**Background**

Health services and city cleaning crews disinfect streets, halls, car parks and yards by laying fog. Today a person carries the fogger and walks in the cloud. We need a radio-controlled tracked robot that lays disinfectant fog while its operator stands clear.

**Goals**

- Carry a payload of 15 kg, with at least 11 L of disinfectant solution.
- Lay fog at an adjustable rate of up to 20 L/h, for at least 30 minutes on one fill.
- Drive at 5 km/h, turn on the spot and climb a 20 degree ramp with full tanks.
- Drive for at least one hour at the drives' full rated power on one charge.
- Hold still on that ramp without power, yet allow a dead robot to be freed and towed.
- Let the fogging unit be removed without opening the hull. Its grip must take 200 N sideways.

**Constraints**

- Volume: 100 robots a year.
- Length up to 1,500 mm and height up to 950 mm, hoses included. It must pass a 900 mm wide opening.
- Dry mass up to 190 kg.
- Mean ground pressure up to 15 kPa, for lawns and soft paths.
- It must pass over an object 120 mm high and 400 mm wide between its tracks.
- The drive electrics work in rain and wet fog: IP54.
- An emergency stop button stands at least 600 mm above the ground. It must stop driving and fogging.
- Loss of the radio signal must do the same.
- Hot surfaces must be shielded from touch.

The designer's answer:

**What the brief asks of the drives**

I size for the limits: 190 kg dry plus 15 kg of payload, 205 kg or 2,011 N. On a 20 degree ramp the weight pulls back with 688 N. Rolling resistance at a tenth of the load adds 189 N, so the tracks must push 877 N.

Turning on the spot is harder. With 688 mm of track on the ground and a friction of 0.8, the scrubbing moment is 0.8 x 2,011 x 0.688 / 4 = 277 N m. Tracks 636 mm apart need 435 N each for that, plus 100 N to roll.

**Where the heat for the fog comes from**

An electric heater would avoid petrol. But evaporating even half of 20 L/h takes 10 kg/h x 2.6 MJ/kg, or 7.2 kW. A 48 V, 45 Ah battery holds 2.16 kWh and would be flat in 18 minutes, before driving. So a petrol pulse-jet makes the heat, and the battery feeds only the drives and the 12 V loads.

The engine has a chamber and cone of 0.54 L and a resonator of 21 mm bore, 513 mm long. With sound at 575 m/s in the hot gas this gives 575,000 / 2π x √(346 / (542,000 x 513)), about 100 pulses a second. That is to be tested. Solution enters near the resonator's end, where the gas shears and evaporates it.

**Fogger on the deck, electrics below**

The hull has about 205 mm of height inside. The fogger with its handle stands 282 mm high, and its chamber runs at about 700 °C. It belongs in the open, away from the battery. The barrel is fixed; the robot aims by turning. Set 29 degrees to the left, it brings the overall length to 1,353 mm.

The hull is a folded tub of 2 mm S235 with an inner tube frame. A 3 mm deck closes it on a sponge gasket, squeezed from 8 to 5.5 mm. Ribs under the deck keep it flat on that seal. Two lower ones, which clear the motors' sockets, run under the studs of the handle's yoke. The fogger and tanks stand on eight M6 weld studs, so no payload screw pierces the deck.

**Fitting two drives into 476 mm**

Motors placed end to end across the hull are the obvious layout. Each is 187 mm long with a 43 mm brake behind it, so two take 460 of the 476 mm inside and leave 16 mm for both reducers. Instead each motor lies along a side wall and drives a 10:1 worm reducer with a hollow output.

The motor gives 6 N m at 1,400 rpm, 18 N m peak. After the worm's loss the sprocket has 52 N m rated and 150 N m peak. Fifteen teeth at 40 mm pitch give 600 mm a turn, an effective radius of 95.5 mm. At 140 rpm that is 5.0 km/h. The ramp needs 42 N m a side and the turn on the spot 51 N m, so the rating just covers both, if the assumed friction holds.

The sprocket overhangs a flanged bearing by 57 mm. At peak the track pulls 150 / 0.0955 = 1,571 N, which bends the 25 mm C45 shaft with 90 N m, or 58 MPa. Torsion adds 49 MPa of shear. Track preload, and fatigue at the collar's sharp corners and the keyway, are still to be worked out. The flanged bearing alone locates the shaft; the reducer's hollow shaft floats 1 mm on it.

A 10:1 worm can be driven backwards, so each motor has an 8 N m spring brake. The ramp asks 3.3 N m of it. One pull handle on the front wall opens both brakes by wire for towing.

**Tracks without suspension**

At walking pace I accept fixed axles; the price is a hard ride on kerbs. Each side has four road wheels, a top roller and a rear idler. Their axles stand between a 5 mm S355 inner plate and a 4 mm aluminium outer plate. The idler slides in a slot. A snail cam on each end of its axle, rising 8 mm a quarter turn, moves both ends alike.

A wheel is two identical halves round the track's guide teeth. That makes 2,000 wheel halves and 400 idler halves a year, enough for moulding in PA6-GF30. The halves have draft and no undercuts, so the mould simply opens and shuts. The bearing seats are milled afterwards to 34.8 mm, so that a 35 mm bearing stays tight in damp, warm nylon.

**Shaping the rest for a hundred a year**

Plates, brackets and boxes are laser-cut and folded. Shafts, hubs and axles are turned. The engine is sawn stainless tube with spun cones, TIG welded. The air filters and carburettor cover are printed in nylon powder, since their hollow shapes would need costly moulds for 100 to 200 pieces. The tanks are rotationally moulded HDPE.

Motors, reducers, brakes, tracks, bearings, battery, valves and electric pumps are bought.

**Liquids under pressure, petrol under control**

Engine pressure, through a check valve, holds two solution tanks in series at about 0.3 bar. No solution pump is needed. The 2.5 mm nozzle and the 3 mm tank fittings should pass about 40 L/h with the tap open.

The petrol pump is shut at rest, so cutting its power stops the engine. A 3/2 valve then vents the tanks. The igniter sits outside the base box, apart from the petrol, and the box has drains. A loop of hose lets the solution pipe follow the hot resonator forward.

**Power, signals and the stop**

Battery current runs through an 80 A fuse, isolator and contactor to two drivers. A precharge relay fills their capacitors first. The stop button's two contacts cut the contactor's coil, and the supply of brakes and fogger. A switch on each brake release keeps the contactor open while a brake is held off.

At full rating the drivers take 1,920 W and the sprockets pass on 1,525 W, so about 395 W stays in the hull, and the brakes' coils add 50 W. At half its free flow the fan would hold the air about 20 K above the outside, to be tested.

**Assembly and service**

The welded hull gets its plates and axles first, then the electrics and drives. A drive can go in or out with the electrics in place. The endless track slides on sideways while the outer wheel halves and the outer sprocket cheeks are off. Battery and deck follow, then fogger and tanks. The deck's leads have slack for it to be lifted and unplugged.

**Check against the brief**

- Payload: met. The tanks hold about 12.6 L of solution, against 11 L. With 1.4 L of petrol that is about 14 kg, and the drives are sized for 15 kg.
- Fog rate of 20 L/h: about 40 L/h of flow estimated, which the tap throttles. Whether the engine's heat can fog 20 L/h is to be worked out and tested.
- 30 minutes: solution lasts 38 minutes at 20 L/h. Petrol, 1.4 L at an estimated 2 L/h, lasts 42; to be tested. At lower flow the petrol runs out first.
- 5 km/h: met, 5.0. Ramp: met, 42 of 52 N m. Turning: 51 of 52 N m, too close to count as shown. The 150 N m peak would cover it; the reducer's permitted peak is to be confirmed, or a larger reducer chosen.
- One hour: met with a new battery. 45 Ah at 40 A for the motors and 2 A for the 12 V loads gives 1.07 hours, so a 7% loss of capacity uses up the margin. An aged battery then misses the hour: it must be larger, unless the buyer asks this of a new one only. That question is open.
- Holding: met, 8 N m of brake against 3.3 N m. Towing: the release is there; the pull against the worms is to be tested.
- Removal: met. Four nuts, one plug and three hoses at the tanks free the fogger.
- Grip: met by the sum; the whole is to be tested. Under a pull at its middle the 5 mm yoke sees about 102 MPa at its stud holes, against a yield of about 210 MPa. A pull at the tube's front end could put about 220 MPa into the front post of a 4 mm yoke; 5 mm brings this to 220 x (4/5)² = 141 MPa. The deck takes the same moment, 200 N x 265 mm = 53 N m. Alone, its 3 mm could see 53,000 / (140 x 3² / 6) = 252 MPa along the yoke's foot, above its yield of 235. So a rib of 8 x 12 mm runs across under each of the two studs. As the fogger stands askew, 46 N m turn about the hull's length, half to each rib, and 26 N m about its width, which loads the ribs, 94 mm apart, with about 270 N up and down. Together this bends a rib with about 40 N m. With a 60 mm strip of deck it has a section modulus of about 440 mm³, and sees 91 MPa.
- Size: met. Length 1,353 of 1,500 mm, width 788 mm for the 900 mm opening, height under 860 of 950 mm with hoses.
- Mass: met. The budget is 155.5 kg; summing the pieces gives nearer 170 kg, against a limit of 190. The budget has to be corrected.
- Mean ground pressure: met, 2,011 N / (2 x 688 x 140 mm) = 10.4 kPa, against 15.
- Clearance: met, 140 mm high and 445 mm wide, against 120 and 400.
- IP54: to be tested, above all the two filtered floor grilles.
- Stop button: met, its top at 712 mm, against 600. It cuts drive and fog by wiring.
- Radio loss: the receiver has a fail-safe, but the controller's response isn't shown. Its program must open the contactor, set the brakes and shut off the fogger, and is to be tested.
- Hot surfaces: covered as far as the tube's open mouth; how warm the guards get is to be tested. The mouth's hot rim can still be touched, so the need isn't met there: the muzzle guard must reach past it. A guard with 5.5 mm holes covers the engine, but alone it would leave bare the last 150 mm of outlet tube and the nozzle's head, which the resonator heats whenever no solution flows. So a wider muzzle guard with the same holes runs on to the mouth and takes in the nozzle and its banjo. The banjo's bolt reaches 61 mm from the barrel's axis, the guard's inside 71 mm. A plate closes it behind, with an 8 mm slot for the solution pipe. One screw frees it, and it slides off forward to reach the nozzle.

design.py (build123d, millimetres) builds the pieces and their assembly, and ends with product, the parts list, where each made piece names the folder of its shop programs. Its other words: bodies: what moves as one, the first standing still; joins: how the copies of a body hold; joints: a tree, each at 0 in the pose drawn; stops: copies that meet at the end of a range; couples: gears, screws, belts and cables; rolls: how it runs on the floor; cables: drawn only; order: each copy with the way it comes from, and how far; show: about six seconds of the product at work; along: threaded on before the wire is fixed; carries: the load of its use; yearly: how many are made in a year; spec: the ratings, loads, sizes and flows of such a product; drives: what moves each axis; tools: tool points with their payload. Part 1 of 5:

FILE: design.py
"""Tracked disinfection fogging robot: a skid-steer carrier with a pulse-jet fogger and its tank set on the deck."""

import math

from build123d import *


# ---- Hull
HULL_L, HULL_W = 920, 480
DECK_Z, FLOOR_Z = 390, 180
SKIN, SKIN_BEND = 2, 2  # sheet and inner bend radius of the tub
DECK_T = 3
GASKET_W, GASKET_H, GASKET_SET = 8, 8, 5.5  # EPDM sponge strip on the rails, as sold and as squeezed when the deck lies on the rim
WALL_H = DECK_Z - DECK_T - FLOOR_Z
INNER_L, INNER_W = HULL_L - 2 * SKIN, HULL_W - 2 * SKIN
RAIL_W, RAIL_H, RAIL_WALL, RAIL_R = 30, 20, 1.5, 3  # inner frame
RAIL_TOP = FLOOR_Z + WALL_H - GASKET_SET
RAIL_Y, RAIL_Z = (INNER_W - RAIL_W) / 2, RAIL_TOP - RAIL_H / 2
CROSS_RAIL_L = INNER_W - 2 * RAIL_W
CROSS_RAIL_X, TIE_RAIL_X = (INNER_L - RAIL_W) / 2, -120
DECK_BOLT_X = 440
DECK_BOLTS = [(i * DECK_BOLT_X, j * RAIL_Y) for j in (-1, 1) for i in (-1, 1)]
DECK_BOSS_D, DECK_BOSS_SHANK, DECK_BOSS_L, DECK_BOSS_THREAD, VENT = 14, 12, 23, 15, 4
RIB_H, RIB_T, RIB_L, RIB_Y, CROSS_RIBS_X = 25, 3, 840, 203, (-210, -22, 230)  # keep the deck flat on its seal
YOKE_RIB = (8, 12)  # thickness and height: low enough to clear the motors' sockets
STUD_L, STUD_FLANGE, STUD_HOLE = 16, 7.5, 8  # M6 weld studs, ISO 13918 PT: no screw pierces the deck
FAN_AT, INLET_AT, GRILLE = (385, 0), (-55, 0), (10, 8, 11)  # in the floor; count, width and step of the slots
FAN, FAN_T, FAN_BORE, FAN_HUB, FAN_HOLES, VENT_FILTER = 120, 25, 115.6, 42, 105, (124, 8)  # 120 mm fan
FAN_BOLTS, INLET_BOLTS = ([(x + i * FAN_HOLES / 2, y + j * FAN_HOLES / 2) for i in (-1, 1) for j in (-1, 1)] for x, y in (FAN_AT, INLET_AT))
BEAM, BEAM_WALL, BEAM_R, BEAM_PLUG_T = 40, 2, 4, 10  # cross members under the floor
BEAMS_X, BEAM_Z = (-140, 196), FLOOR_Z - BEAM / 2
BEAM_L = HULL_W - 2 * BEAM_PLUG_T
CLEAR = {3: 3.4, 4: 4.5, 5: 5.5, 6: 6.6, 8: 9, 10: 11}  # ISO 273 medium
PITCH = {3: 0.5, 4: 0.7, 5: 0.8, 6: 1, 8: 1.25, 10: 1.5}
WASHER = {5: (5.3, 10, 1), 6: (6.4, 12, 1.6), 8: (8.4, 16, 1.6), 10: (10.5, 20, 2)}  # ISO 7089
LARGE_WASHER = {5: (5.3, 15, 1), 6: (6.4, 18, 1.6), 8: (8.4, 24, 2), 10: (10.5, 30, 2.5)}  # ISO 7093

# ---- Running gear; places are (x, z)
TRACK_Y, TRACK_W, TRACK_PITCH, TRACK_LINKS = 318, 140, 40, 58
BAND_T, LUG_H, BAR_H, LUG_FOOT, LUG_TIP = 11, 13, 7, 18, 9
KNOBS, KNOB_W = 6, 13
HORN_W, HORN_H, HORN_R, HORN_FLANK = 30, 18, 7, 30  # drive teeth inside the track
FIRST_LUG = 22  # along the cords from the idler's foot
TREAD = BAND_T + LUG_H
WHEEL_D, IDLER_D, WHEEL_W = 140, 198, 100
ROAD_X, ROAD_STEP = -224, 168
ROAD_WHEELS = [(ROAD_X + k * ROAD_STEP, TREAD + WHEEL_D / 2) for k in range(4)]
IDLER, ROLLER, SPROCKET = (-408, TREAD + IDLER_D / 2), (-109, 294), (391, 250)
AXLES = [IDLER, *ROAD_WHEELS, ROLLER]
SPROCKET_TEETH, SPROCKET_D, TOOTH_D, TOOTH_PLAY = 15, 180, 178, 0.5
GAP_R = 11.3  # the round root of a tooth gap, in which a drive tooth swings as it rolls in and out
GAP_CENTRE = SPROCKET_D / 2 - HORN_H - TOOTH_PLAY + GAP_R
GROOVE_W, GROOVE_DEEP, DISH, WHEEL_BORE = 34, 24, 24, 30
WHEEL_WALL, WHEEL_DRAFT, WHEEL_RIB, WHEEL_RIBS, IDLER_RIBS = 3.5, 1, 2.8, 12, 18  # moulded halves
WHEEL_SCREW_IN, WHEEL_SCREWS, NUT_POCKET = 15, 3, (14, 7.95, 3)  # from the groove's floor; the pocket's boss, flats and depth
BEARING_BORE, BEARING_D, BEARING_W, BEARING_RING = 15, 35, 11, 21.4  # 6202
BEARING_PRESS, BEARING_FLOAT = 0.2, 0.1  # the seats stay tight when damp and warm; the shoulders stand back, so that the axle bolt loads no ball
BEARING_OUT = WHEEL_W / 2 - DISH  # from the wheel's middle to a bearing's outer face
PLATE_T, INNER_PLATE_T, OUTER_PLATE_Y = 4, 5, 380
INNER_PLATE_Y = HULL_W / 2 + INNER_PLATE_T  # its outer face
PLATE_CORNERS, PLATE_LOBE = [(IDLER, 70), (ROAD_WHEELS[-1], 41), (SPROCKET, 70), (ROLLER, 48)], 88
INNER_CORNERS = [(IDLER, PLATE_LOBE), (ROAD_WHEELS[-1], 59), (SPROCKET, 70), (ROLLER, 45)]
BUMPER, BUMPER_D, BUMPER_EAR, BUMPER_THREAD = (530, 257), 22, (55, 18), 22  # guards the front wall, and takes a tow rope
LASHING, LASHING_D = (-280, 150), 25
PLATE_WINDOWS, PLATE_WINDOW = [(45, 275), (215, 265)], (120, 60, 20)  # in the inner plate
WALL_BOLTS = [(-375, 200), (-230, 220), (-30, 205), (130, 205)]
SLOT_BACK, SLOT_AHEAD = 17, 8  # the idler's travel
AXLE_D, AXLE_PLAY, AXLE_THREAD = 20, 0.5, 20
AXLE_HEX, AXLE_HEX_L, AXLE_SPIGOT, SPIGOT_PLAY = 30, 10, 16, 0.05  # the root that stands on and in the inner plate
AXLE_L = OUTER_PLATE_Y - INNER_PLATE_Y - AXLE_PLAY
AXLE_SHOULDER = TRACK_Y - BEARING_OUT - INNER_PLATE_Y
SLEEVE_BORE = 15.2
INNER_SLEEVE_L, OUTER_SLEEVE_L = 2 * (BEARING_OUT - BEARING_W), OUTER_PLATE_Y - TRACK_Y - BEARING_OUT
CAM_T, CAM_R, CAM_RISE, CAM_TURN, CAM_PLAY = 5, 22, 8, -135, 0.2  # snail cams: first radius, rise in a quarter turn, and setting
CAM_FLATS, CAM_DRIVE, CAM_DRIVE_AT = (6.5, 5.8), 9.7, (30, 300)  # inner and outer flat; the hole for a 3/8 inch square drive
CAM_STOP, CAM_STOP_X = (16, 22, 8), IDLER[0] + CAM_R + CAM_RISE

# ---- Track drive
REDUCER_Y, WORM_RISE, RATIO = 171.5, 50, 10  # NMRV 050
REDUCER_HALF, REDUCER_TOP, REDUCER_FACE, REDUCER_SPIGOT, REDUCER_PCD, REDUCER_HOLLOW, REDUCER_INPUT = 60, 84, 42.5, 70, 85, 46, 80
MOTOR_FRAME, MOTOR_L, MOTOR_PILOT, MOTOR_BOLTS, MOTOR_FLANGE, MOTOR_SHAFT, MOTOR_TAIL = 110, 187, 80, 92, 12, 19, 14
MOTOR_X, MOTOR_Z = SPROCKET[0] - REDUCER_INPUT, SPROCKET[1] + WORM_RISE
BRAKE_D, BRAKE_L, BRAKE_PCD = 103, 42.8, 90
LEVER_AT, LEVER_ARM, LEVER_SWING, RELEASE_PULL = 20, 106, 10, 18.5  # hand release: pivot behind the motor, arm, degrees, and the handle's travel
LEVER_W, BRAKE_SWITCH, BRAKE_PLUNGER = 10, (6.5, 20, 10), (2.5, 1)  # the hand release's microswitch, and its plunger pushed in
FLANGE_D, FLANGE_PILOT, FLANGE_PILOT_L, FLANGE_RECESS, FLANGE_BORE = 120, 55, 5.5, 4.5, 33
FLANGE_T = INNER_W / 2 - REDUCER_Y - REDUCER_FACE
FLANGE_SINK_D, FLANGE_SINK = 14, 9
SEAL_BORE, SEAL_D, SEAL_W, SEAL_SEAT = 25, 40, 7, 7.5  # DIN 3760 25 x 40 x 7
# UCF205 flanged bearing unit
UCF_A = 95  # side of the flange
UCF_W = 68  # hub diameter at the flange
UCF_E = 70  # bolt spacing
UCF_HOLE = 12  # bolt hole
UCF_G = 14  # flange thickness
UCF_HUB = 27  # height of the housing
UCF_I = 16  # height of the bearing's middle
UCF_BORE = 25  # shaft diameter
UCF_SEAT = 52  # ball seat of the insert
UCF_B = 34.1  # inner ring's length
UCF_SHORT = 14.3  # inner ring from the middle to its short end
UCF_BO = 17  # insert's outer ring width
UCF_RIM = 33.7  # inner ring's outside
UCF_GRUB = 6  # two grub screws, 120 degrees apart
UCF_KEY = 3  # hexagon key for them
UCF_END = 5  # grub screws from the long end
UNIT_BOLT_R, UNIT_RING = UCF_E / math.sqrt(2), UCF_I - UCF_SHORT + UCF_B
SHAFT_D, SHAFT_FIT, COLLAR_D, COLLAR_L, SHAFT_THREAD = 25, 0.02, 32, 6, 22
KEY_W, KEY_H, KEY_L, KEY_SUNK, HUB_KEYWAY = 8, 7, 40, 4, 15.8  # DIN 6885 A 8 x 7 x 40
CHEEK_T, HUB_D, HUB_FLANGE_D, SPROCKET_PCD, SPROCKET_BOLTS = 5, 45, 100, 78, 5
SHAFT_FLOAT = 1  # the UCF205 alone locates the shaft, by its grub screws; the reducer's hollow shaft floats on it
SHAFT_Y = REDUCER_Y - REDUCER_HOLLOW - SHAFT_FLOAT  # inner end
COLLAR_Z = INNER_PLATE_Y + UNIT_RING - SHAFT_Y
HUB_Y = INNER_PLATE_Y + UNIT_RING + COLLAR_L
HUB_END_Y = TRACK_Y + GROOVE_W / 2 + CHEEK_T
HUB_L = HUB_END_Y - HUB_Y
HUB_SEAT = TRACK_Y - GROOVE_W / 2 - CHEEK_T - HUB_Y  # the flange's outer face
SHAFT_L = HUB_END_Y - AXLE_PLAY - SHAFT_Y
INNER_KEY_Z, OUTER_KEY_Z = 22, SHAFT_L - 26
END_WASHER = (36, 4)
LIGHTENING = (5, 22, 108)  # holes in the toothed wheel: count, diameter, circle

# ---- Electrics; places are (x, y)
FLOOR_TOP = FLOOR_Z + SKIN
BATTERY_X, BATTERY, GRIP, GRIP_Y = -285, (270, 360, 165), (76, 110, 40), 110
PAD_T, PAD_SET = 5, 3.5  # foam, as cut and as the straps squeeze it
CRADLE_T, CRADLE_RIM, CRADLE_W = 2, 22, 200
STRAP_W, STRAP_T, STRAP_FOOT, STRAP_BOLT_Y, STRAPS_X = 40, 2, 206, 197, (-350, -220)
BATTERY_Z = FLOOR_TOP + CRADLE_T + PAD_SET
MOUNT_D, MOUNT_H, MOUNT_THREAD = 20, 20, 7.5
MOUNTS = [(-15, -190), (-15, 190), (284, -82), (284, 82)]
PANEL_T, PANEL_BAR, PANEL_STEM = 5, (-98, 70, 203), (300, 100)
PANEL_Z = FLOOR_TOP + MOUNT_H + PANEL_T  # its upper face
FOOT_T = 3
DRIVERS, DRIVER, DRIVER_HOLES = [(-15, -125), (-15, 125)], (150, 97, 48), (140, 70)
CONTACTOR, CONTACTOR_HOLES = (-55, 0), 66
FUSE, FUSE_HOLES = (20, 0), 96
PRECHARGER, CHARGE_FUSE, MODULE_HOLES = (-13, -38), (-13, 38), 56
CONVERTER, CONVERTER_HOLES = (120, -52), 78
MINUS_BAR, MINUS_BAR_HOLES = (95, 50), 74
RECEIVER, RECEIVER_HOLES = (145, 55), 56
BOARD_AT, BOARD, BOARD_HOLES, BOARD_T, POST_H = (222, 0), (90, 130), (80, 120), 1.6, 10
BOARD_PLUGS = {"supply": (-35, -38), "stop": (-35, -20), "coil": (-37, -2), "release": (-37, 11), "receiver": (-37, 25), "fogger": (36, -20),
               "right driver": (-18, -57), "left driver": (-18, 57), "right brake": (8, -57), "left brake": (8, 57)}
BOARD_POSTS = [(BOARD_AT[0] + i * BOARD_HOLES[0] / 2, BOARD_AT[1] + j * BOARD_HOLES[1] / 2) for i in (-1, 1) for j in (-1, 1)]
UNIT_SCREWS = [(x + i * DRIVER_HOLES[0] / 2, y + j * DRIVER_HOLES[1] / 2) for x, y in DRIVERS for i in (-1, 1) for j in (-1, 1)] + [
    (x, y + j * apart / 2)
    for (x, y), apart in ((CONTACTOR, CONTACTOR_HOLES), (FUSE, FUSE_HOLES), (CONVERTER, CONVERTER_HOLES), (MINUS_BAR, MINUS_BAR_HOLES), (RECEIVER, RECEIVER_HOLES),
                          (PRECHARGER, MODULE_HOLES), (CHARGE_FUSE, MODULE_HOLES))
    for j in (-1, 1)
]
BRIDGE_X, BRIDGE_Z, BRIDGE_W, BRIDGE_T, BRIDGE_HALF, BRIDGE_FOOT = MOUNTS[-1][0], 280, 20, 2, 66, 93
POWER_D, LEAD_D, TIE_W, TIE_T = 8, 6, 4.8, 1.2
TIES = {"switched": (-42, POWER_D), "fused": (0, POWER_D), "charge": (40, LEAD_D)}  # y and diameter of the cables on the bridge
RELEASE_AT, ISOLATOR_AT, CHARGE_AT = (0, 320), (-65, 285), (70, 285)  # (y, z) on the front wall
AERIAL_AT = (330, 180)  # upright on the deck, left of the barrel
STOP_HOLE, ISOLATOR_HOLE, CHARGE_HOLE, AERIAL_HOLE, SOCKET_HOLE, PANEL_HOLE = 22.3, 22.3, 20.2, 6.5, 16.2, 10.5
STOP_AT, STOP_POST_H, STOP_PLATE_T, STOP_WAY = (-45, 182), 225, 5, 30  # a post on the deck, left of the tanks: the button stands 710 above the ground
DECK_GROMMET = (20, 13)  # groove and bore, for the lead up the post
STOP_BOX, STOP_BOX_H, STOP_BASE_H, STOP_WALL, STOP_SCREWS = 68, 53, 27, 2.5, [(-20, -27), (20, 27)]

# ---- Fogger; u runs along the barrel, v to its left, w up from the deck
FOGGER_AT, FOGGER_YAW, BARREL_W = (25, -150), 29, 152
GUARD_D, GUARD_T, GUARD_U, GUARD_L = 150, 1, 59, 292
SHOULDER_R, SHOULDER_SKIRT, SHOULDER_HOLE = 35, 10, 64
NOSE_U = GUARD_U + GUARD_L + SHOULDER_SKIRT + SHOULDER_R + GUARD_T
NOSE_D, NOSE_END = 78, 740
NOSE_L = NOSE_END - NOSE_U
PERFORATION, ROW_STEP = 5.5, 12.5
GUARD_FIELD, NOSE_FIELD, MUZZLE_FIELD = (44, 9, 20), (24, 2, 25), (32, 2, 11)  # rows in a full turn, first row from the seam, holes in a row
GUARD_SCREW_IN, SEAM = 13, 0.4
OUTLET_D, OUTLET_T, OUTLET_END = 51, 1.2, 890
NOZZLE_WINDOW, WINDOW_AHEAD = 28, 3  # the hot resonator carries the nozzle 6 forward in this window
BULKHEAD_T, BULKHEAD_BEND, PLUG_WINDOW = 4, 4, 32
TAB_W, TAB_L, TAB_R, TAB_RELIEF, TAB_ANGLES = 16, 24, 73.5, 3, (0, 90, 180)
LEG_W, FOOT_L, FOOT_BOLT = 50, 31, (20, 14)
CARB_V, CARB_SCREW, CARB_L, CARB_TOP, CARB_INLET, INTAKE = 48, (11, 15), 44, 48, 26, 16
CARB_GASKET, CARB_GASKET_SET = 1, 0.85  # as cut and as squeezed
CARB_U = GUARD_U - BULKHEAD_T - CARB_GASKET_SET
NECK_D, NECK_T, NECK_L = 20, 1.5, 18
MANIFOLD_L, MANIFOLD_H, MANIFOLD_DEEP, MANIFOLD_T, MANIFOLD_R = 120, 30, 20, 2, 3  # carries the spark plug, which the fresh mixture cools
MANIFOLD_U, THROAT_L = GUARD_U + NECK_L, 38
PLUG_BOSS, PLUG_SPIGOT, PLUG_THREAD, PLUG_OUTLET = (22, 9), 18, (14, 1.25), 58
PLUG_U = MANIFOLD_U - PLUG_BOSS[1]
PLUG_CAP_D, PLUG_CAP_END, PLUG_CAP_PLAY = 19, PLUG_OUTLET + 10, 2.5
HEAD_U, HEAD_T = MANIFOLD_U + MANIFOLD_DEEP + THROAT_L, 4
CHAMBER_D, CHAMBER_T, CHAMBER_L = 80, 2, 80
CONE_L, CONE_SKIRT = 65, 6
RESONATOR_D, RESONATOR_T, RESONATOR_END = 25, 2, 805
RESONATOR_U = HEAD_U + HEAD_T + CHAMBER_L + CONE_SKIRT + CONE_L + CHAMBER_T
SPIDER_T, STARS_U, STAR_ARM, STAR_HUB = 2, (430, 700), 6, 32
JACKET_D, JACKET_T, JACKET_U, JACKET_L = 108, 1, 100, 200
FUNNEL_L, FUNNEL_SKIRT = 50, 8
OUTLET_U = JACKET_U + JACKET_L + FUNNEL_SKIRT + FUNNEL_L + JACKET_T
RINGS_U, RING_D, RING_ARM = (130, 280), 120, 10
NOZZLE_U, BOSS_D, BOSS_SPIGOT, BOSS_TOP, BOSS_THREAD, ORIFICE = 768, 16, 10, 22, 7.5, 2.5
PORT_THREAD = (10, 1)
UNION_AF, UNION_L, PIPE_UNION = 10, 10, (16, 8)  # every hose is clamped on a barb by a union nut
HOLDER_AF, HOLDER_L, HOLDER_STUB, BANJO_T, BANJO_D, SEAL_RING = 14, 20, 6, 10, 18, 1
PIPE_D, PIPE_T, PIPE_BEND, PIPE_W, PIPE_START, PIPE_KNEE, PIPE_SLOPE = 6, 1, 20, 22, 212, 352, 45
PIPE_V, PIPE_END = BOSS_TOP + HOLDER_L + 2 * SEAL_RING + BANJO_T / 2, NOZZLE_U - 14
MUZZLE_D, MUZZLE_LAP, PIPE_SLOT = 112, 16, 8  # the removable muzzle guard takes in the nozzle, and laps over the nose guard
MUZZLE_V = MUZZLE_D / 2 - GUARD_T - NOSE_D / 2 - 0.2  # off the barrel's axis, so that it touches the nose guard on the right
MUZZLE_U, MUZZLE_L = NOSE_END - MUZZLE_LAP, OUTLET_END - SPIDER_T - NOSE_END + MUZZLE_LAP
MUZZLE_SCREW_U = NOSE_END - MUZZLE_LAP / 2
BASE_T, BASE_BEND, BASE_U = 1.5, 1.5, (-8, 240)
BASE_RIGHT, BASE_KNEE, BASE_WAIST, BASE_LIP, BASE_REAR_H = -62, 36, (-46, 52), 84, 96
BASE_LEFT = GUARD_D / 2 + BASE_T
SPINE_U, SPINE_H, SPINE_CHIN = (10, GUARD_U + GUARD_L), 170, 125  # the tall left wall
HANDLE_D, HANDLE_T, HANDLE_W, HANDLE_U = 30, 2, 265, (78, 340)  # the handle is the barrel of the hand starting pump
POSTS_U, POST_W = (125, 290), 36
YOKE_T, YOKE_BAR, YOKE_LEG, YOKE_FOOT = 5, 36, 140, 58  # carries the handle, on the left wall
HANDLE_V = BASE_LEFT + YOKE_T / 2
HANDLE_CAP, HANDLE_SOCKET, KNOB = (34, 26), 14, (21, 34)
HANDLE_L, HANDLE_THREAD = HANDLE_U[1] - HANDLE_U[0] - 2 * (HANDLE_CAP[1] - HANDLE_SOCKET), (1, 13)  # pitch and length of its thread
ROD_D, ROD_L, ROD_STUDS, PISTON_T, CUP_T, CUP_LIP = 8, 228, (20, 12), 8, 2.5, 9
PISTON_D, PISTON_BORE = HANDLE_D - 2 * HANDLE_T - 0.3, 6.2
PUMP_BORE, PUMP_PORT, PUMP_VENT, PUMP_VENT_R = 4, 19, 2.5, 10.5
PISTON_U, PUMP_STROKE = HANDLE_U[1] - ROD_L, ROD_L - HANDLE_CAP[1] + HANDLE_SOCKET
TOE_L, TOE_W, DRAINS, DRAIN = 23, 80, (-50, 58), (12, 5)  # the floor runs on through the front plate
TOE_BOLTS = [(BASE_U[1] + 12, j * 28) for j in (-1, 1)]  # (u, v)
FOOT_BOLTS = [(GUARD_U - FOOT_BOLT[0], j * FOOT_BOLT[1]) for j in (-1, 1)]
YOKE_BOLTS = [(BASE_U[1] - u, BASE_LEFT + 29) for u in (16, YOKE_LEG - 16)]
CARB_PORTS = (-34, -6)  # fuel and air, from the flange
FUEL_U, AIR_U = (CARB_U + z for z in CARB_PORTS)
TEE_W, TEE_REACH, TEE_ARM, TEE_STEM = 74, 28, 15, 19
FUEL_TEE_V, TAP_AT, CHECK_L, TERMINAL_T = 7, (222, 70), 22, 0.75  # the tap's place is (u, w)
GROMMETS, GROMMET_HOLE, PIPE_GROMMET_HOLE = [(58, 36), (34, 20), (34, 60)], 12, 10  # (v, w) of petrol, air and solution
FUEL_PUMP_AT, SWITCH_AT, VENT_VALVE_AT, AIR_PUMP_AT, VALVE_AT, UNIT_HOLES = (36, GROMMETS[0][1]), (78, 20), (135, 20), (125, 66), (212, 66), 24  # (u, w) inside the left wall
IGNITER_AT, IGNITER, IGNITER_HOLES, IGNITER_TOWER = (170, 104), (36, 50, 24), 62, (-10, 14)  # outside it, apart from the petrol
LEADS_AT, LEADS_WINDOW, SPARK_LEAD_AT, SOCKET_V = (176, 30), 22, (34, IGNITER_AT[1] + IGNITER_TOWER[0]), 150
COVER_U, COVER_DEEP, COVER_WALL, COVER_EDGE = -22, 27, 2.5, 7
COVER_HALF, COVER_TOP, COVER_HIP, COVER_CHIN, COVER_NOTCH = 80, 213, (70, 103), (22, 93), (14, 160)
COVER_LEG = (68, 11, 82)  # v, width, lower end
COVER_SCREW_W, COVER_LOW_SCREW_W, TONGUE_W = 194, 117, 24
VENT_SLOT, VENT_STEP, VENT_SLANT = (16, 4), 13, 40
VENT_COLUMNS = [(29, 124, 5, 1), (64, 142, 4, 1)]  # v, lowest slot, count, way of the slant
FILTER_NECK, FILTER_NECK_H, FILTER_BOWL_H, FILTER_BOX, FILTER_H, FILTER_WALL = 41, 24, 40, (46, 62, 8), 60.5, 2.5
LID_H, LID_PLAY, INLET_H, CARB_STUB, FOAM_T = 16, 0.2, 55.5, (34, 14), 10
LID_SCREWS, LID_BOSS = [(8, j * 26.5) for j in (-1, 1)], (9, 2.5)  # off the middle, so that the lid seats one way only

# ---- Tank set, in its own frame: x toward the back plate
TANKS_AT, TANKS_YAW = (-220, 8), -14
TANK_D, TANK_H, TANK_EDGE, TANK_WALL, TANK_Y = 160, 362, 14, 4.5, 84
TANK_NECK, TANK_CAP = (60, 24, 3), (74, 27, 24)  # neck: thread, height, pitch; cap: diameter, height, flutes
CAP_WALL, FLUTE_D, FLUTE_DEEP = 3, 6, 1.2
CAP_VENT, CAP_MOUTH = 1, 3  # the mouth is plain for three pitches
TANK_PORTS = [(-53, -12), (-53, 12)]
PORT_HOLE, PORT_BORE, PORT_STEM = 13, 7, 8  # the stem squeezes its grommet by a fifth
BARB_BORE, DIP_BORE = 3, 4  # of the tank fittings
BOTTLE_OUTLINE, BOTTLE_CORNER, BOTTLE_H, BOTTLE_EDGE, BOTTLE_WALL = [(-115, 62), (-86, 62), (-52, 12)], 13, 288, 9, 3
BOTTLE_NECK_X, BOTTLE_NECK, BOTTLE_CAP, BOTTLE_PORT = -83, (38, 17, 2), (48, 19, 16), (-97, 41)
NECK_SEAL_T, NECK_SEAL_SET = 3, 2  # closed-cell PE, which a hand squeezes with 3 N m
STAY_T, STAY_X, STAY_FOOT, STAY_TAB, STAY_RISE, COLLAR_T = 3, -48, 88, 12, 18, 2  # keep the bottle upright
FRAME_T, FRAME_BEND, BACK_HALF, BACK_H, LIP_HALF, LIP_H = 2, 2, 125, 244, 50, 24
HOOP_R, HOOP_W, HOOP_TAB, HOOP_WRAP, POST_WRAP = 81, 48, 25, 180, 30
BACK_X = HOOP_R + FRAME_T  # inner face
LIP_X = BOTTLE_OUTLINE[0][0] - 1
FRAME_BOLTS = [(64, -12), (64, 12), (-97, -84), (-97, 84)]
WEB_W, WEB_T, WEB_Y, WEB_TOP, WEB_LOW, BELT_Y = 45, 1.5, 50, 226, 26, -100

FOGGER = Location((*FOGGER_AT, DECK_Z), (0, 0, FOGGER_YAW))
TANKS = Location((*TANKS_AT, DECK_Z), (0, 0, TANKS_YAW))
UP = (Align.CENTER, Align.CENTER, Align.MIN)
DOWN = (Align.CENTER, Align.CENTER, Align.MAX)


# ---- Helpers
def polar(r, degrees, about=(0, 0)):
    return about[0] + r * math.cos(math.radians(degrees)), about[1] + r * math.sin(math.radians(degrees))


def spot(frame, *point):
    return tuple((frame * Pos(*point)).position)


def way(frame, *direction):
    return tuple((frame * Pos(*direction)).position - frame.position)


def outline(points, plane=Plane.XY):
    """A closed sketch through points; a third number rounds that corner."""
    with BuildSketch(plane) as sketch:
        with BuildLine():
            Polyline(*[p[:2] for p in points], close=True)
        make_face()
        for p in points:
            if len(p) > 2 and p[2]:
                fillet(sketch.vertices().sort_by_distance((*p[:2], 0))[0], p[2])
    return sketch.sketch


def half_section(points):
    """The (r, z) section of a round piece."""
    return outline(points, Plane.XZ)


def beside(points, distance):
    """The polyline at that distance to the left of points."""
    heads = [math.atan2(b[1] - a[1], b[0] - a[0]) for a, b in zip(points, points[1:])]
    out = []
    for p, a, b in zip(points, [heads[0], *heads], [*heads, heads[-1]]):
        turn = (b - a + math.pi) % math.tau - math.pi
        reach = distance / math.cos(turn / 2)
        out.append((p[0] - reach * math.sin(a + turn / 2), p[1] + reach * math.cos(a + turn / 2), turn))
    return out


def folded(points, t, r, plane):
    """The section of a sheet whose right face follows points, with inner bend radius r."""
    right = [(x, y, turn and (r + t if turn > 0 else r)) for x, y, turn in beside(points, 0)]
    left = [(x, y, turn and (r if turn > 0 else r + t)) for x, y, turn in beside(points, t)]
    return outline(right + left[::-1], plane)


def bore(d, depth):
    """A hole down from each current location."""
    Cylinder(d / 2, depth, align=DOWN, mode=Mode.SUBTRACT)


def through(d, reach):
    Cylinder(d / 2, 2 * reach, mode=Mode.SUBTRACT)


def tap_drill(d, pitch=None):
    return math.ceil((d - (pitch or PITCH[d])) * 10 - 0.01) / 10


def tapped(d, depth, pitch=None):
    """A blind thread, drilled four pitches deeper."""
    bore(d, depth)
    bore(tap_drill(d, pitch), depth + 4 * (pitch or PITCH[d]))


def facing(point, direction, x=None):
    return Plane(origin=point, z_dir=direction, x_dir=x).location


def ring(outside, inside, length):
    with BuildPart() as part:
        Cylinder(outside / 2, length, align=UP)
        through(inside, length)
    return part.part


def hexagon(flats, low, high):
    with BuildPart() as part:
        with BuildSketch(Plane.XY.offset(low)):
            RegularPolygon(flats / 2, 6, major_radius=False)
        extrude(amount=high - low)
        r, c = 0.58 * flats, min(0.05 * flats, (high - low) / 4)
        revolve(half_section([(0, low), (flats / 2 - 0.05, low), (r, low + c), (r, high - c), (flats / 2 - 0.05, high), (0, high)]), axis=Axis.Z, mode=Mode.INTERSECT)
    return part.part


def wrap_angles(circles):
    """For circles in counter-clockwise order: the outward direction of the tangent that leaves each."""
    return [
        math.degrees(math.atan2(b[1] - a[1], b[0] - a[0]) - math.acos((r - s) / math.dist(a, b))) % 360
        for (a, r), (b, s) in zip(circles, circles[1:] + circles[:1])
    ]


def wrapped(circles, grow=0):
    """The outline of a band drawn tight round circles."""
    leave = wrap_angles(circles)
    with BuildSketch() as sketch:
        with BuildLine():
            for k, (centre, r) in enumerate(circles):
                ahead, s = circles[(k + 1) % len(circles)]
                CenterArc(centre, r + grow, leave[k - 1], (leave[k] - leave[k - 1]) % 360)
                Line(polar(r + grow, leave[k], centre), polar(s + grow, leave[k], ahead))
        make_face()
    return sketch.sketch


TRACK_LOOP = [(IDLER, IDLER_D / 2), (ROAD_WHEELS[-1], WHEEL_D / 2), (SPROCKET, SPROCKET_D / 2), (ROLLER, WHEEL_D / 2)]


def track_links():
    """Each link's place on the track's inner face, its outward direction, and the wheel that it lies on."""
    leave, runs = wrap_angles(TRACK_LOOP), []
    for k, (centre, r) in enumerate(TRACK_LOOP):
        n = (k + 1) % len(TRACK_LOOP)
        ahead, s = TRACK_LOOP[n]
        start = polar(r, leave[k], centre)
        runs.append((math.dist(start, polar(s, leave[k], ahead)), start, leave[k], 0))
        runs.append((math.radians((leave[n] - leave[k]) % 360) * (s + BAND_T / 2), ahead, leave[k], s))
    step, links = sum(run[0] for run in runs) / TRACK_LINKS, []
    for k in range(TRACK_LINKS):
        along = FIRST_LUG + k * step
        for length, point, angle, r in runs:
            if along <= length:
                break
            along -= length
        angle += math.degrees(along / (r + BAND_T / 2)) if r else 0
        links.append((polar(r, angle, point) if r else polar(along, angle + 90, point), angle, point))
    return links


MESHED = [angle for _, angle, wheel in track_links() if wheel == SPROCKET]
SPROCKET_TURN = MESHED[len(MESHED) // 2] % (360 / SPROCKET_TEETH)


# ---- Hull
def make_tub():
    half = HULL_W / 2
    with BuildPart() as tub:
        extrude(folded([(-half, WALL_H), (-half, 0), (half, 0), (half, WALL_H)], SKIN, SKIN_BEND, Plane.YZ), amount=INNER_L / 2, both=True)
        with BuildSketch(Plane.XZ.shift_origin((0, 0, -FLOOR_Z))):
            with Locations(SPROCKET):
                Circle(FLANGE_PILOT / 2 + 0.2)
                with PolarLocations(UNIT_BOLT_R, 4):
                    Circle(CLEAR[10] / 2)
            with Locations(*WALL_BOLTS):
                Circle(CLEAR[8] / 2)
            with Locations(ROLLER):
                Circle(CLEAR[10] / 2)
        extrude(amount=HULL_W, both=True, mode=Mode.SUBTRACT)
        with Locations(*MOUNTS, *[(x, j * STRAP_BOLT_Y) for x in STRAPS_X for j in (-1, 1)]):
            through(CLEAR[6], 2 * SKIN)
        with BuildSketch():  # grilles for the fan and the inlet
            for y in [(k - (GRILLE[0] - 1) / 2) * GRILLE[2] for k in range(GRILLE[0])]:
                with Locations(*[(x, middle + y) for x, middle in (FAN_AT, INLET_AT)]):
                    SlotOverall(round(math.sqrt(FAN_BORE ** 2 - 4 * y ** 2)), GRILLE[1])
        extrude(amount=SKIN, mode=Mode.SUBTRACT)
        with Locations(*FAN_BOLTS, *INLET_BOLTS):
            through(CLEAR[4], 2 * SKIN)
    return tub.part


def end_wall(holes):
    half, corner = HULL_W / 2, SKIN + SKIN_BEND
    with BuildPart() as wall:
        extrude(outline([(-half, 0, corner), (half, 0, corner), (half, WALL_H), (-half, WALL_H)]), amount=SKIN)
        for (y, z), d in holes:
            with Locations((y, z - FLOOR_Z)):
                through(d, SKIN)
    return wall.part


def make_rear_wall():
    return end_wall([])


def make_front_wall():
    return end_wall([(RELEASE_AT, PANEL_HOLE), (ISOLATOR_AT, ISOLATOR_HOLE), (CHARGE_AT, CHARGE_HOLE)])


def box_tube(w, h, wall, r, length, holes):
    """Along x; holes (x, d) go through the upper wall."""
    with BuildPart() as tube:
        with BuildSketch(Plane.YZ):
            RectangleRounded(w, h, r)
            RectangleRounded(w - 2 * wall, h - 2 * wall, r - wall, mode=Mode.SUBTRACT)
        extrude(amount=length / 2, both=True)
        for x, d in holes:
            with Locations((x, 0, h / 2)):
                bore(d, 2 * wall)
    return tube.part


def make_long_rail():
    return box_tube(RAIL_W, RAIL_H, RAIL_WALL, RAIL_R, INNER_L, [(i * DECK_BOLT_X, DECK_BOSS_SHANK) for i in (-1, 1)])


def make_cross_rail():
    return box_tube(RAIL_W, RAIL_H, RAIL_WALL, RAIL_R, CROSS_RAIL_L, [(0, VENT)])


def make_tie_rail():
    """Hangs under the long rails, and keeps the side walls from spreading."""
    return box_tube(RAIL_W, RAIL_H, RAIL_WALL, RAIL_R, INNER_W, [(0, VENT)])


def make_deck_boss():
    """Stands on the rail, z = 0, as high as the rim; its thread is blind."""
    r, shank, low = DECK_BOSS_D / 2, DECK_BOSS_SHANK / 2 - 0.05, GASKET_SET - DECK_BOSS_L
    with BuildPart() as boss:
        revolve(half_section([(0, low), (shank - 0.5, low), (shank, low + 0.5), (shank, 0), (r, 0), (r, GASKET_SET), (0, GASKET_SET)]), axis=Axis.Z)
        with Locations((0, 0, GASKET_SET)):
            tapped(8, DECK_BOSS_THREAD)
    return boss.part


def make_cross_member():
    return box_tube(BEAM, BEAM, BEAM_WALL, BEAM_R, BEAM_L, [(0, VENT)])


def make_member_plug():
    with BuildPart() as plug:
        with BuildSketch():
            RectangleRounded(BEAM, BEAM, BEAM_R)
        extrude(amount=BEAM_PLUG_T)
        through(10, BEAM_PLUG_T)
    return plug.part


def make_deck():
    with BuildPart() as deck:
        with BuildSketch():
            RectangleRounded(HULL_L, HULL_W, SKIN)
            with Locations(*DECK_BOLTS):
                Circle(CLEAR[8] / 2, mode=Mode.SUBTRACT)
            with Locations(spot(FOGGER, LEADS_AT[0], SOCKET_V)[:2]):
                Circle(SOCKET_HOLE / 2, mode=Mode.SUBTRACT)
            with Locations(STOP_AT):
                Circle(DECK_GROMMET[0] / 2, mode=Mode.SUBTRACT)
            with Locations(AERIAL_AT):
                Circle(AERIAL_HOLE / 2, mode=Mode.SUBTRACT)
        extrude(amount=DECK_T)
    return deck.part


def deck_rib(length):
    with BuildPart() as rib:
        Box(length, RIB_T, RIB_H, align=DOWN)
    return rib.part


def make_long_rib():
    return deck_rib(RIB_L)


def make_cross_rib():
    return deck_rib(2 * RIB_Y - RIB_T)


def make_yoke_rib():
    """Runs under one of the yoke's studs, and takes the pull on the handle."""
    with BuildPart() as rib:
        Box(2 * RIB_Y - RIB_T, *YOKE_RIB, align=DOWN)
    return rib.part


def make_deck_gasket():
    """Four lengths of strip, butted at the corners."""
    with BuildPart() as gasket:
        with BuildSketch():
            Rectangle(INNER_L, INNER_W)
            Rectangle(INNER_L - 2 * GASKET_W, INNER_W - 2 * GASKET_W, mode=Mode.SUBTRACT)
        extrude(amount=GASKET_H)
    return gasket.part


def make_bumper():
    with BuildPart() as bar:
        Cylinder(BUMPER_D / 2, HULL_W)
        with Locations(Pos(0, 0, HULL_W / 2), Location((0, 0, -HULL_W / 2), (180, 0, 0))):
            tapped(10, BUMPER_THREAD)
    return bar.part


def make_stop_post():
    return box_tube(BEAM, BEAM, BEAM_WALL, BEAM_R, STOP_POST_H, [])


def make_stop_plate():
    with BuildPart() as plate:
        with BuildSketch():
            RectangleRounded(STOP_BOX, STOP_BOX, 5)
            Circle(STOP_WAY / 2, mode=Mode.SUBTRACT)
            with Locations(*STOP_SCREWS):
                Circle(2, mode=Mode.SUBTRACT)
        extrude(amount=STOP_PLATE_T)
    return plate.part


def make_vent_filter():
    side, t = VENT_FILTER
    with BuildPart() as grille:
        with BuildSketch():
            RectangleRounded(side, side, 6)
            with GridLocations(FAN_HOLES, FAN_HOLES, 2, 2):
                Circle(CLEAR[4] / 2, mode=Mode.SUBTRACT)
            with GridLocations(7, 0, 13, 1):
                Rectangle(5, FAN_HOLES, mode=Mode.SUBTRACT)
        extrude(amount=t)
    return grille.part


def make_fan_frame():
    with BuildPart() as frame:
        with BuildSketch():
            RectangleRounded(FAN, FAN, 6)
            Circle(FAN_BORE / 2, mode=Mode.SUBTRACT)
            with GridLocations(FAN_HOLES, FAN_HOLES, 2, 2):
                Circle(CLEAR[4] / 2, mode=Mode.SUBTRACT)
        extrude(amount=FAN_T)
        with PolarLocations(0, 2, angular_range=180):
            Box(FAN - 1, 4, 3.4, align=UP)
        Cylinder(FAN_HUB / 2, 3.4, align=UP)
        Cylinder(5, FAN_T - 5, align=UP)
    return frame.part


def make_fan_rotor():
    with BuildPart() as rotor:
        with Locations((0, 0, FAN_T / 2 + 1.5)):
            with PolarLocations(FAN_BORE / 4 + 7, 7):
                Box(FAN_BORE / 2 - 22, 28, 1.2, rotation=(35, 0, 0))
            Cylinder(FAN_HUB / 2, FAN_T - 4)
        Cylinder(5.05, FAN_T - 4.9, align=UP, mode=Mode.SUBTRACT)
    return rotor.part


# ---- Running gear
def axle_holes(d, slot):
    with BuildSketch() as holes:
        with Locations(*ROAD_WHEELS, ROLLER):
            Circle(d / 2)
        with Locations((IDLER[0] + (SLOT_AHEAD - SLOT_BACK) / 2, IDLER[1])):
            SlotCenterToCenter(SLOT_AHEAD + SLOT_BACK, slot)
    return holes.sketch


def make_outer_plate():
    """Between the wheels its edge keeps 20 to 29 from the track."""
    with BuildPart() as plate:
        with BuildSketch():
            add(wrapped(PLATE_CORNERS))
            with Locations(IDLER):
                Circle(PLATE_LOBE)
            add(axle_holes(CLEAR[8], CLEAR[8]), mode=Mode.SUBTRACT)
        extrude(amount=PLATE_T, dir=(0, 0, 1))
    return plate.part


def make_inner_plate():
    with BuildPart() as plate:
        with BuildSketch():
            add(wrapped(INNER_CORNERS))
            add(wrapped([(SPROCKET, BUMPER_EAR[0]), (BUMPER, BUMPER_EAR[1])]))
        extrude(amount=INNER_PLATE_T, dir=(0, 0, 1))
        with BuildSketch():
            add(axle_holes(AXLE_SPIGOT, AXLE_SPIGOT + 0.3))
            with Locations(SPROCKET):
                Circle(FLANGE_PILOT / 2 + 0.2)
                with PolarLocations(UNIT_BOLT_R, 4):
                    Circle(CLEAR[10] / 2)
            with Locations(*WALL_BOLTS):
                Circle(CLEAR[8] / 2)
            with Locations(BUMPER, *[(x, BEAM_Z) for x in BEAMS_X]):
                Circle(CLEAR[10] / 2)
            with Locations(LASHING):
                Circle(LASHING_D / 2)
            with Locations(*PLATE_WINDOWS):
                RectangleRounded(*PLATE_WINDOW)
        extrude(amount=INNER_PLATE_T, mode=Mode.SUBTRACT)
    return plate.part


def wheel_screw_r(d):
    return d / 2 - GROOVE_DEEP - WHEEL_SCREW_IN


def wheel_half(d, ribs):
    """A stepped cup with a seat for a 6202 bearing. Two are screwed back to back at z = 0, round the track's teeth."""
    w, lean, top, step = WHEEL_WALL, math.tan(math.radians(WHEEL_DRAFT)), WHEEL_W / 2, GROOVE_W / 2
    r, drum, seat, floor = d / 2, d / 2 - GROOVE_DEEP, (BEARING_D - BEARING_PRESS) / 2, BEARING_OUT - BEARING_W - BEARING_FLOAT
    tread, hub, (boss, flats, deep) = r - (top - step) * lean, BEARING_D / 2 + w, NUT_POCKET
    with BuildPart() as half:
        with BuildSketch(Plane.XY.offset(w / 2)):
            with PolarLocations(hub - 1, 2 * WHEEL_SCREWS, start_angle=90 / WHEEL_SCREWS):
                Rectangle(r - hub + 1, WHEEL_RIB, align=(Align.MIN, Align.CENTER))
        extrude(amount=top, taper=0.6)
        with BuildSketch(Plane.XY.offset(w / 2)):
            with PolarLocations(drum - w / 2, ribs, start_angle=90 / WHEEL_SCREWS):
                Rectangle(r - drum + w / 2, WHEEL_RIB, align=(Align.MIN, Align.CENTER))
        extrude(amount=top, taper=0.6)
        revolve(half_section([(hub - 0.5, w / 2), (drum - w / 2, w / 2), (drum - w / 2, step + w / 2), (r - w / 2, step + w / 2), (r - w / 2, top - 4), (hub - 0.5, BEARING_OUT - 2)]), axis=Axis.Z, mode=Mode.INTERSECT)
        revolve(half_section([(seat, 0), (drum - step * lean, 0, 2), (drum, step, 1.5), (tread, step, 3), (r, top), (r - w, top), (tread - w, step + w, 1.5), (drum - w, step + w, 3), (drum - w - step * lean, w, 1.5),
                              (hub + BEARING_OUT * lean, w, 1.5), (hub, BEARING_OUT), (seat + 0.5, BEARING_OUT), (seat, BEARING_OUT - 0.5), (seat, floor), (WHEEL_BORE / 2, floor), (WHEEL_BORE / 2, floor - 3),
                              (seat - floor * lean, floor - 3)]), axis=Axis.Z)
        with BuildSketch(Plane.XY.offset(w)):
            with PolarLocations(wheel_screw_r(d), WHEEL_SCREWS):
                Circle(boss / 2)
                RegularPolygon(flats / 2, 6, major_radius=False, mode=Mode.SUBTRACT)
        extrude(amount=deep)
        with PolarLocations(wheel_screw_r(d), 2 * WHEEL_SCREWS):
            through(CLEAR[5], w)
    return half.part


def make_wheel_half():
    return wheel_half(WHEEL_D, WHEEL_RIBS)


def make_idler_half():
    return wheel_half(IDLER_D, IDLER_RIBS)


def axle_with(spigot):
    """The hexagon stands on the inner plate, z = 0, and takes a spanner."""
    r, pilot, seat = AXLE_D / 2, (AXLE_SPIGOT - SPIGOT_PLAY) / 2, (BEARING_BORE - 0.01) / 2  # 6202, g6: the load stands still on the inner rings
    with BuildPart() as axle:
        with BuildSketch():
            RegularPolygon(AXLE_HEX / 2, 6, major_radius=False)
        extrude(amount=AXLE_HEX_L)
        revolve(half_section([(0, -spigot), (pilot - 0.6, -spigot), (pilot, 0.6 - spigot), (pilot, 0), (r + 3, 0), (r + 3, AXLE_HEX_L), (r, AXLE_HEX_L, 2), (r, AXLE_SHOULDER), (seat, AXLE_SHOULDER),
                              (seat, AXLE_L - 0.8), (seat - 0.8, AXLE_L), (0, AXLE_L)]), axis=Axis.Z)
        with Locations((0, 0, AXLE_L)):
            tapped(8, AXLE_THREAD)
        with Locations(Location((0, 0, -spigot), (180, 0, 0))):
            tapped(10, AXLE_THREAD)
    return axle.part


def make_axle():
    return axle_with(INNER_PLATE_T - AXLE_PLAY)


def make_idler_axle():
    """A flat at each end keys a snail cam to it, so that both ends move alike."""
    with BuildPart() as axle:
        add(axle_with(INNER_PLATE_T + CAM_T - AXLE_PLAY))
        with Locations((CAM_FLATS[0], 0, AXLE_PLAY - INNER_PLATE_T - CAM_T), (CAM_FLATS[1], 0, AXLE_L - CAM_T)):
            Box(AXLE_D, AXLE_D, CAM_T, align=(Align.MIN, Align.CENTER, Align.MIN), mode=Mode.SUBTRACT)
    return axle.part


def snail_cam(d, flat):
    """Four quarter arcs about the corners of a square. It bears on a stop ahead of the axle."""
    with BuildPart() as cam:
        with BuildSketch():
            with BuildLine():
                arcs = [CenterArc(polar(CAM_RISE / math.sqrt(2), 135 + 90 * k), CAM_R + k * CAM_RISE, 90 * k, 90) for k in range(4)]
                Line(arcs[-1] @ 1, arcs[0] @ 0)
            make_face()
        extrude(amount=CAM_T, dir=(0, 0, 1))
        with BuildSketch():
            Circle((d + CAM_PLAY) / 2)
            with Locations((flat + CAM_PLAY / 2, 0)):
                Rectangle(d, d, align=(Align.MIN, Align.CENTER), mode=Mode.SUBTRACT)
        extrude(amount=CAM_T, mode=Mode.SUBTRACT)
    return cam.part


def make_inner_cam():
    with BuildPart() as cam:
        add(snail_cam(AXLE_SPIGOT, CAM_FLATS[0]))
        with Locations(Location(polar(*CAM_DRIVE_AT), CAM_DRIVE_AT[1])):
            Box(CAM_DRIVE, CAM_DRIVE, 2 * CAM_T, mode=Mode.SUBTRACT)
    return cam.part


def make_outer_cam():
    return snail_cam(BEARING_BORE, CAM_FLATS[1])


def make_cam_stop():
    with BuildPart() as block:
        Box(*CAM_STOP, align=(Align.MIN, Align.CENTER, Align.MIN))
    return block.part


def sleeve(length):
    r, hole = AXLE_D / 2, SLEEVE_BORE / 2
    with BuildPart() as part:
        revolve(half_section([(hole, 0), (r, 0), (r, length - 0.3), (r - 0.3, length), (hole + 0.4, length), (hole, length - 0.4)]), axis=Axis.Z)
    return part.part


def make_inner_sleeve():
    return sleeve(INNER_SLEEVE_L)


def make_outer_sleeve():
    return sleeve(OUTER_SLEEVE_L)


def make_idler_sleeve():
    return sleeve(OUTER_SLEEVE_L - CAM_T)


def make_bearing_inner_ring():
    return ring(BEARING_RING, BEARING_BORE, BEARING_W)


def make_bearing_outer_ring():
    with BuildPart() as outer:
        Cylinder(BEARING_D / 2, BEARING_W, align=UP)
        through(BEARING_RING + 0.1, BEARING_W)
        with Locations((0, 0, 0), (0, 0, BEARING_W)):
            through(WHEEL_BORE, 0.3)  # the seals lie a little deep
    return outer.part


def horn(grow, root):
    """A drive tooth in side view: x points out of the track, from its inner face."""
    r, centre = HORN_R + grow, (HORN_R - HORN_H, 0)
    x, y = polar(r, 90 + HORN_FLANK, centre)
    wide = y + (root - x) * math.tan(math.radians(HORN_FLANK))
    with BuildSketch() as sketch:
        with BuildLine():
            CenterArc(centre, r, 90 + HORN_FLANK, 180 - 2 * HORN_FLANK)
            Polyline((x, -y), (root, -wide), (root, wide), (x, y))
        make_face()
    return sketch.sketch


def make_track():
    with BuildPart() as link:
        extrude(outline([(BAND_T - 2, -LUG_FOOT / 2), (BAND_T, -LUG_FOOT / 2), (TREAD, -LUG_TIP / 2), (TREAD, LUG_TIP / 2), (BAND_T, LUG_FOOT / 2), (BAND_T - 2, LUG_FOOT / 2)]), amount=TRACK_W / 2, both=True)
        step = (TRACK_W - KNOB_W) / (KNOBS - 1)
        with Locations(*[(BAND_T + BAR_H + LUG_H / 2, 0, (k + 1 - KNOBS / 2) * step) for k in range(KNOBS - 1)]):
            Box(LUG_H, LUG_FOOT, step - KNOB_W, mode=Mode.SUBTRACT)
        extrude(horn(0, 2), amount=HORN_W / 2, both=True)
    with BuildPart() as track:
        extrude(wrapped(TRACK_LOOP, BAND_T), amount=TRACK_W / 2, both=True)
        extrude(wrapped(TRACK_LOOP), amount=TRACK_W, both=True, mode=Mode.SUBTRACT)
        with Locations(*[Location(point, angle) for point, angle, _ in track_links()]):
            add(link.part)
    return track.part


# ---- Track drive
def make_sprocket_wheel():
    with BuildPart() as wheel:
        with BuildSketch():
            Circle(TOOTH_D / 2)
            with PolarLocations(SPROCKET_D / 2, SPROCKET_TEETH):
                add(horn(TOOTH_PLAY, 2), mode=Mode.SUBTRACT)
            with PolarLocations(GAP_CENTRE, SPROCKET_TEETH):
                Circle(GAP_R, mode=Mode.SUBTRACT)
            Circle(HUB_D / 2 + 0.03, mode=Mode.SUBTRACT)
            with PolarLocations(SPROCKET_PCD / 2, SPROCKET_BOLTS):
                Circle(CLEAR[8] / 2, mode=Mode.SUBTRACT)
            with PolarLocations(LIGHTENING[2] / 2, LIGHTENING[0], start_angle=180 / LIGHTENING[0]):
                Circle(LIGHTENING[1] / 2, mode=Mode.SUBTRACT)
        extrude(amount=GROOVE_W)
    return wheel.part


def make_sprocket_cheek():
    with BuildPart() as cheek:
        Cylinder(SPROCKET_D / 2, CHEEK_T, align=UP)
        through(HUB_D + 0.4, CHEEK_T)
        with PolarLocations(SPROCKET_PCD / 2, SPROCKET_BOLTS):
            through(CLEAR[8], CHEEK_T)
    return cheek.part


def make_sprocket_hub():
    r, flange, hole = HUB_D / 2, HUB_FLANGE_D / 2, SHAFT_D / 2
    with BuildPart() as hub:
        revolve(half_section([(hole + 0.5, 0), (flange - 0.5, 0), (flange, 0.5), (flange, HUB_SEAT - 0.5), (flange - 0.5, HUB_SEAT), (r, HUB_SEAT), (r, HUB_L - 1), (r - 1, HUB_L),
                              (hole + 0.5, HUB_L), (hole, HUB_L - 0.5), (hole, 0.5)]), axis=Axis.Z)
        Box(HUB_KEYWAY, KEY_W, HUB_L, align=(Align.MIN, Align.CENTER, Align.MIN), mode=Mode.SUBTRACT)
        with PolarLocations(SPROCKET_PCD / 2, SPROCKET_BOLTS):
            through(8, HUB_L)
    return hub.part

def make_drive_shaft():
    r, collar = (SHAFT_D - SHAFT_FIT) / 2, COLLAR_D / 2  # 25 h7 for the reducer's hollow shaft and the UCF205
    with BuildPart() as shaft:
        revolve(half_section([(0, 0), (r - 1, 0), (r, 3), (r, COLLAR_Z), (collar, COLLAR_Z), (collar, COLLAR_Z + COLLAR_L), (r, COLLAR_Z + COLLAR_L), (r, SHAFT_L - 1), (r - 1, SHAFT_L), (0, SHAFT_L)]), axis=Axis.Z)
        with Locations(Pos(0, 0, SHAFT_L), Rot(180, 0, 0)):
            tapped(8, SHAFT_THREAD)
        with BuildSketch(Plane.YZ.offset(SHAFT_D / 2 - KEY_SUNK)):
            with Locations((0, OUTER_KEY_Z)):
                SlotOverall(KEY_L, KEY_W, rotation=90)
            with Locations((0, INNER_KEY_Z - KEY_L / 2)):  # open at the end: taped over to pass the lip seal, and keyed after that
                SlotOverall(2 * KEY_L, KEY_W, rotation=90)
        extrude(amount=KEY_H, mode=Mode.SUBTRACT)
    return shaft.part


def make_key():
    with BuildPart() as key:
        with BuildSketch(Plane.YZ):
            SlotOverall(KEY_L, KEY_W, rotation=90)
        extrude(amount=KEY_H)
    return key.part


def make_end_washer():
    return ring(END_WASHER[0], CLEAR[8], END_WASHER[1])


def make_drive_flange():
    """Centres the reducer's 70 spigot in the wall, and holds the lip seal."""
    r, pilot, top = FLANGE_D / 2, FLANGE_PILOT / 2, FLANGE_T + FLANGE_PILOT_L
    recess, seal, hole = REDUCER_SPIGOT / 2 + 0.02, SEAL_D / 2, FLANGE_BORE / 2
    with BuildPart() as flange:
        revolve(half_section([(hole, FLANGE_RECESS), (recess, FLANGE_RECESS), (recess, 0.5), (recess + 0.5, 0), (r - 1, 0), (r, 1), (r, FLANGE_T - 1), (r - 1, FLANGE_T), (pilot, FLANGE_T),
                              (pilot, top - 0.8), (pilot - 0.8, top), (seal + 0.4, top), (seal, top - 1), (seal, top - SEAL_SEAT), (hole, top - SEAL_SEAT)]), axis=Axis.Z)
        with Locations((0, 0, FLANGE_T)):
            with PolarLocations(REDUCER_PCD / 2, 4, start_angle=45):
                bore(CLEAR[8], FLANGE_T)
                bore(FLANGE_SINK_D, FLANGE_SINK)
            with PolarLocations(UNIT_BOLT_R, 4):
                bore(10, FLANGE_T)
    return flange.part


def make_shaft_seal():
    r, out = SEAL_BORE / 2, SEAL_D / 2
    with BuildPart() as seal:
        revolve(half_section([(out - 0.5, 0), (out, 0.7), (out, 6.3), (out - 0.5, SEAL_W), (out - 1.5, SEAL_W), (out - 1.5, 2), (r + 2.2, 2), (r + 2.4, 6.5), (r + 1.4, 6.5), (r, 5), (r + 1.2, 2), (r + 1.2, 0)]), axis=Axis.Z)
    return seal.part


def make_ucf_housing():
    with BuildPart() as housing:
        with BuildSketch():
            RectangleRounded(UCF_A, UCF_A, (UCF_A - UCF_E) / 2)
        extrude(amount=UCF_G)
        fillet(housing.edges().group_by(Axis.Z)[-1], 1.5)
        with Locations((0, 0, UCF_G)):
            Cone(UCF_W / 2 - 0.5, 0.46 * UCF_W, UCF_HUB - UCF_G, align=(Align.CENTER, Align.CENTER, Align.MIN))
        with Locations(Pos(0, 0, (UCF_G + UCF_HUB) / 2 + 1) * Rot(0, 0, -90) * Rot(0, 90, 0)):  # the grease nipple
            Cylinder(3.5, UCF_W / 2 + 4, align=(Align.CENTER, Align.CENTER, Align.MIN))
            Cylinder(2.2, UCF_W / 2 + 8, align=(Align.CENTER, Align.CENTER, Align.MIN))
        with Locations((0, 0, UCF_I)):
            Sphere(UCF_SEAT / 2 + 0.05, mode=Mode.SUBTRACT)  # the insert swivels in this seat
        with Locations((0, 0, UCF_I / 2)):
            Box(UCF_SEAT + 0.1, UCF_BO + 0.6, UCF_I, mode=Mode.SUBTRACT)  # the insert goes in here, turned on edge
        Cylinder(0.42 * UCF_A, 0.7 * UCF_G, mode=Mode.SUBTRACT)  # the back is hollow
        with GridLocations(UCF_E, UCF_E, 2, 2):
            Cylinder(UCF_HOLE / 2, 3 * UCF_G, mode=Mode.SUBTRACT)
    return housing.part


def make_ucf_outer_ring():
    with BuildPart() as ring:
        Sphere(UCF_SEAT / 2)
        Cylinder(UCF_SEAT, UCF_BO, mode=Mode.INTERSECT)
        Cylinder(UCF_RIM / 2 + 0.05, UCF_BO, mode=Mode.SUBTRACT)
        with Locations((0, 0, -UCF_BO / 2), (0, 0, UCF_BO / 2)):
            Cylinder(0.2 * UCF_RIM + 0.3 * UCF_SEAT, 2.4, mode=Mode.SUBTRACT)  # the seals lie a little deep
    return Pos(0, 0, UCF_I) * ring.part


def make_ucf_inner_ring():
    with BuildPart() as ring:
        Cylinder(UCF_RIM / 2, UCF_B, align=(Align.CENTER, Align.CENTER, Align.MIN))
        chamfer(ring.edges().filter_by(GeomType.CIRCLE), 0.6)
        Cylinder(UCF_BORE / 2, 3 * UCF_B, mode=Mode.SUBTRACT)
        for turn in (-100, 20):
            side = Pos(0, 0, UCF_B - UCF_END) * Rot(0, 0, turn) * Pos(UCF_RIM / 2, 0, 0) * Rot(0, 90, 0)
            with Locations(side):
                Cylinder(UCF_GRUB / 2, 1.6, mode=Mode.SUBTRACT)  # a grub screw, just under the surface
            with BuildSketch(Plane(side)):
                RegularPolygon(UCF_KEY / math.sqrt(3), 6)
            extrude(amount=-3, mode=Mode.SUBTRACT)
    return Pos(0, 0, UCF_I - UCF_SHORT) * ring.part


def make_reducer_housing():
    """z is the output axis; the worm lies along x, above it."""
    with BuildPart() as housing:
        extrude(outline([(-REDUCER_HALF, -REDUCER_HALF, 8), (REDUCER_HALF, -REDUCER_HALF, 8), (REDUCER_HALF, REDUCER_TOP, 8), (-REDUCER_HALF, REDUCER_TOP, 8)]), amount=34, both=True)
        Cylinder(52, 2 * REDUCER_FACE)
        Cylinder(REDUCER_SPIGOT / 2, 2 * REDUCER_FACE + 6)
        with Locations(*[(0, y, 0) for y in (4 - REDUCER_HALF, REDUCER_TOP - 4)]):  # feet
            Box(2 * REDUCER_HALF - 16, 8, 2 * REDUCER_FACE - 2)
        with BuildSketch(Plane.YZ.offset(-REDUCER_INPUT)):
            with Locations((WORM_RISE, 0)):
                RectangleRounded(MOTOR_FRAME, MOTOR_FRAME, 8)
        extrude(amount=MOTOR_FLANGE)
        with Locations(facing((-REDUCER_INPUT, WORM_RISE, 0), (-1, 0, 0), (0, 0, 1))):
            Cylinder(32, REDUCER_INPUT - REDUCER_HALF + 1, align=DOWN)
            bore(MOTOR_PILOT + 0.05, 4)
            bore(30.1, REDUCER_INPUT + REDUCER_HALF - 8)
            with GridLocations(MOTOR_BOLTS, MOTOR_BOLTS, 2, 2):
                bore(8, MOTOR_FLANGE)
        through(90, 24)
        through(40.1, REDUCER_HOLLOW)
        with Locations(*[Rot(turn, 0, 0) * Pos(*polar(REDUCER_PCD / 2, a), REDUCER_FACE) for turn in (0, 180) for a in range(45, 360, 90)]):
            bore(8, 12)
    return housing.part


def make_reducer_wheel():
    with BuildPart() as wheel:
        Cylinder(20, 2 * REDUCER_HOLLOW)
        Cylinder(WORM_RISE - 15.2, 22)
        Cylinder(25, 47.9)  # shoulders for the unit's own bearings
        through(SHAFT_D, REDUCER_HOLLOW)
        Box(HUB_KEYWAY, KEY_W, 2 * REDUCER_HOLLOW, align=(Align.MIN, Align.CENTER, Align.CENTER), mode=Mode.SUBTRACT)
    return wheel.part
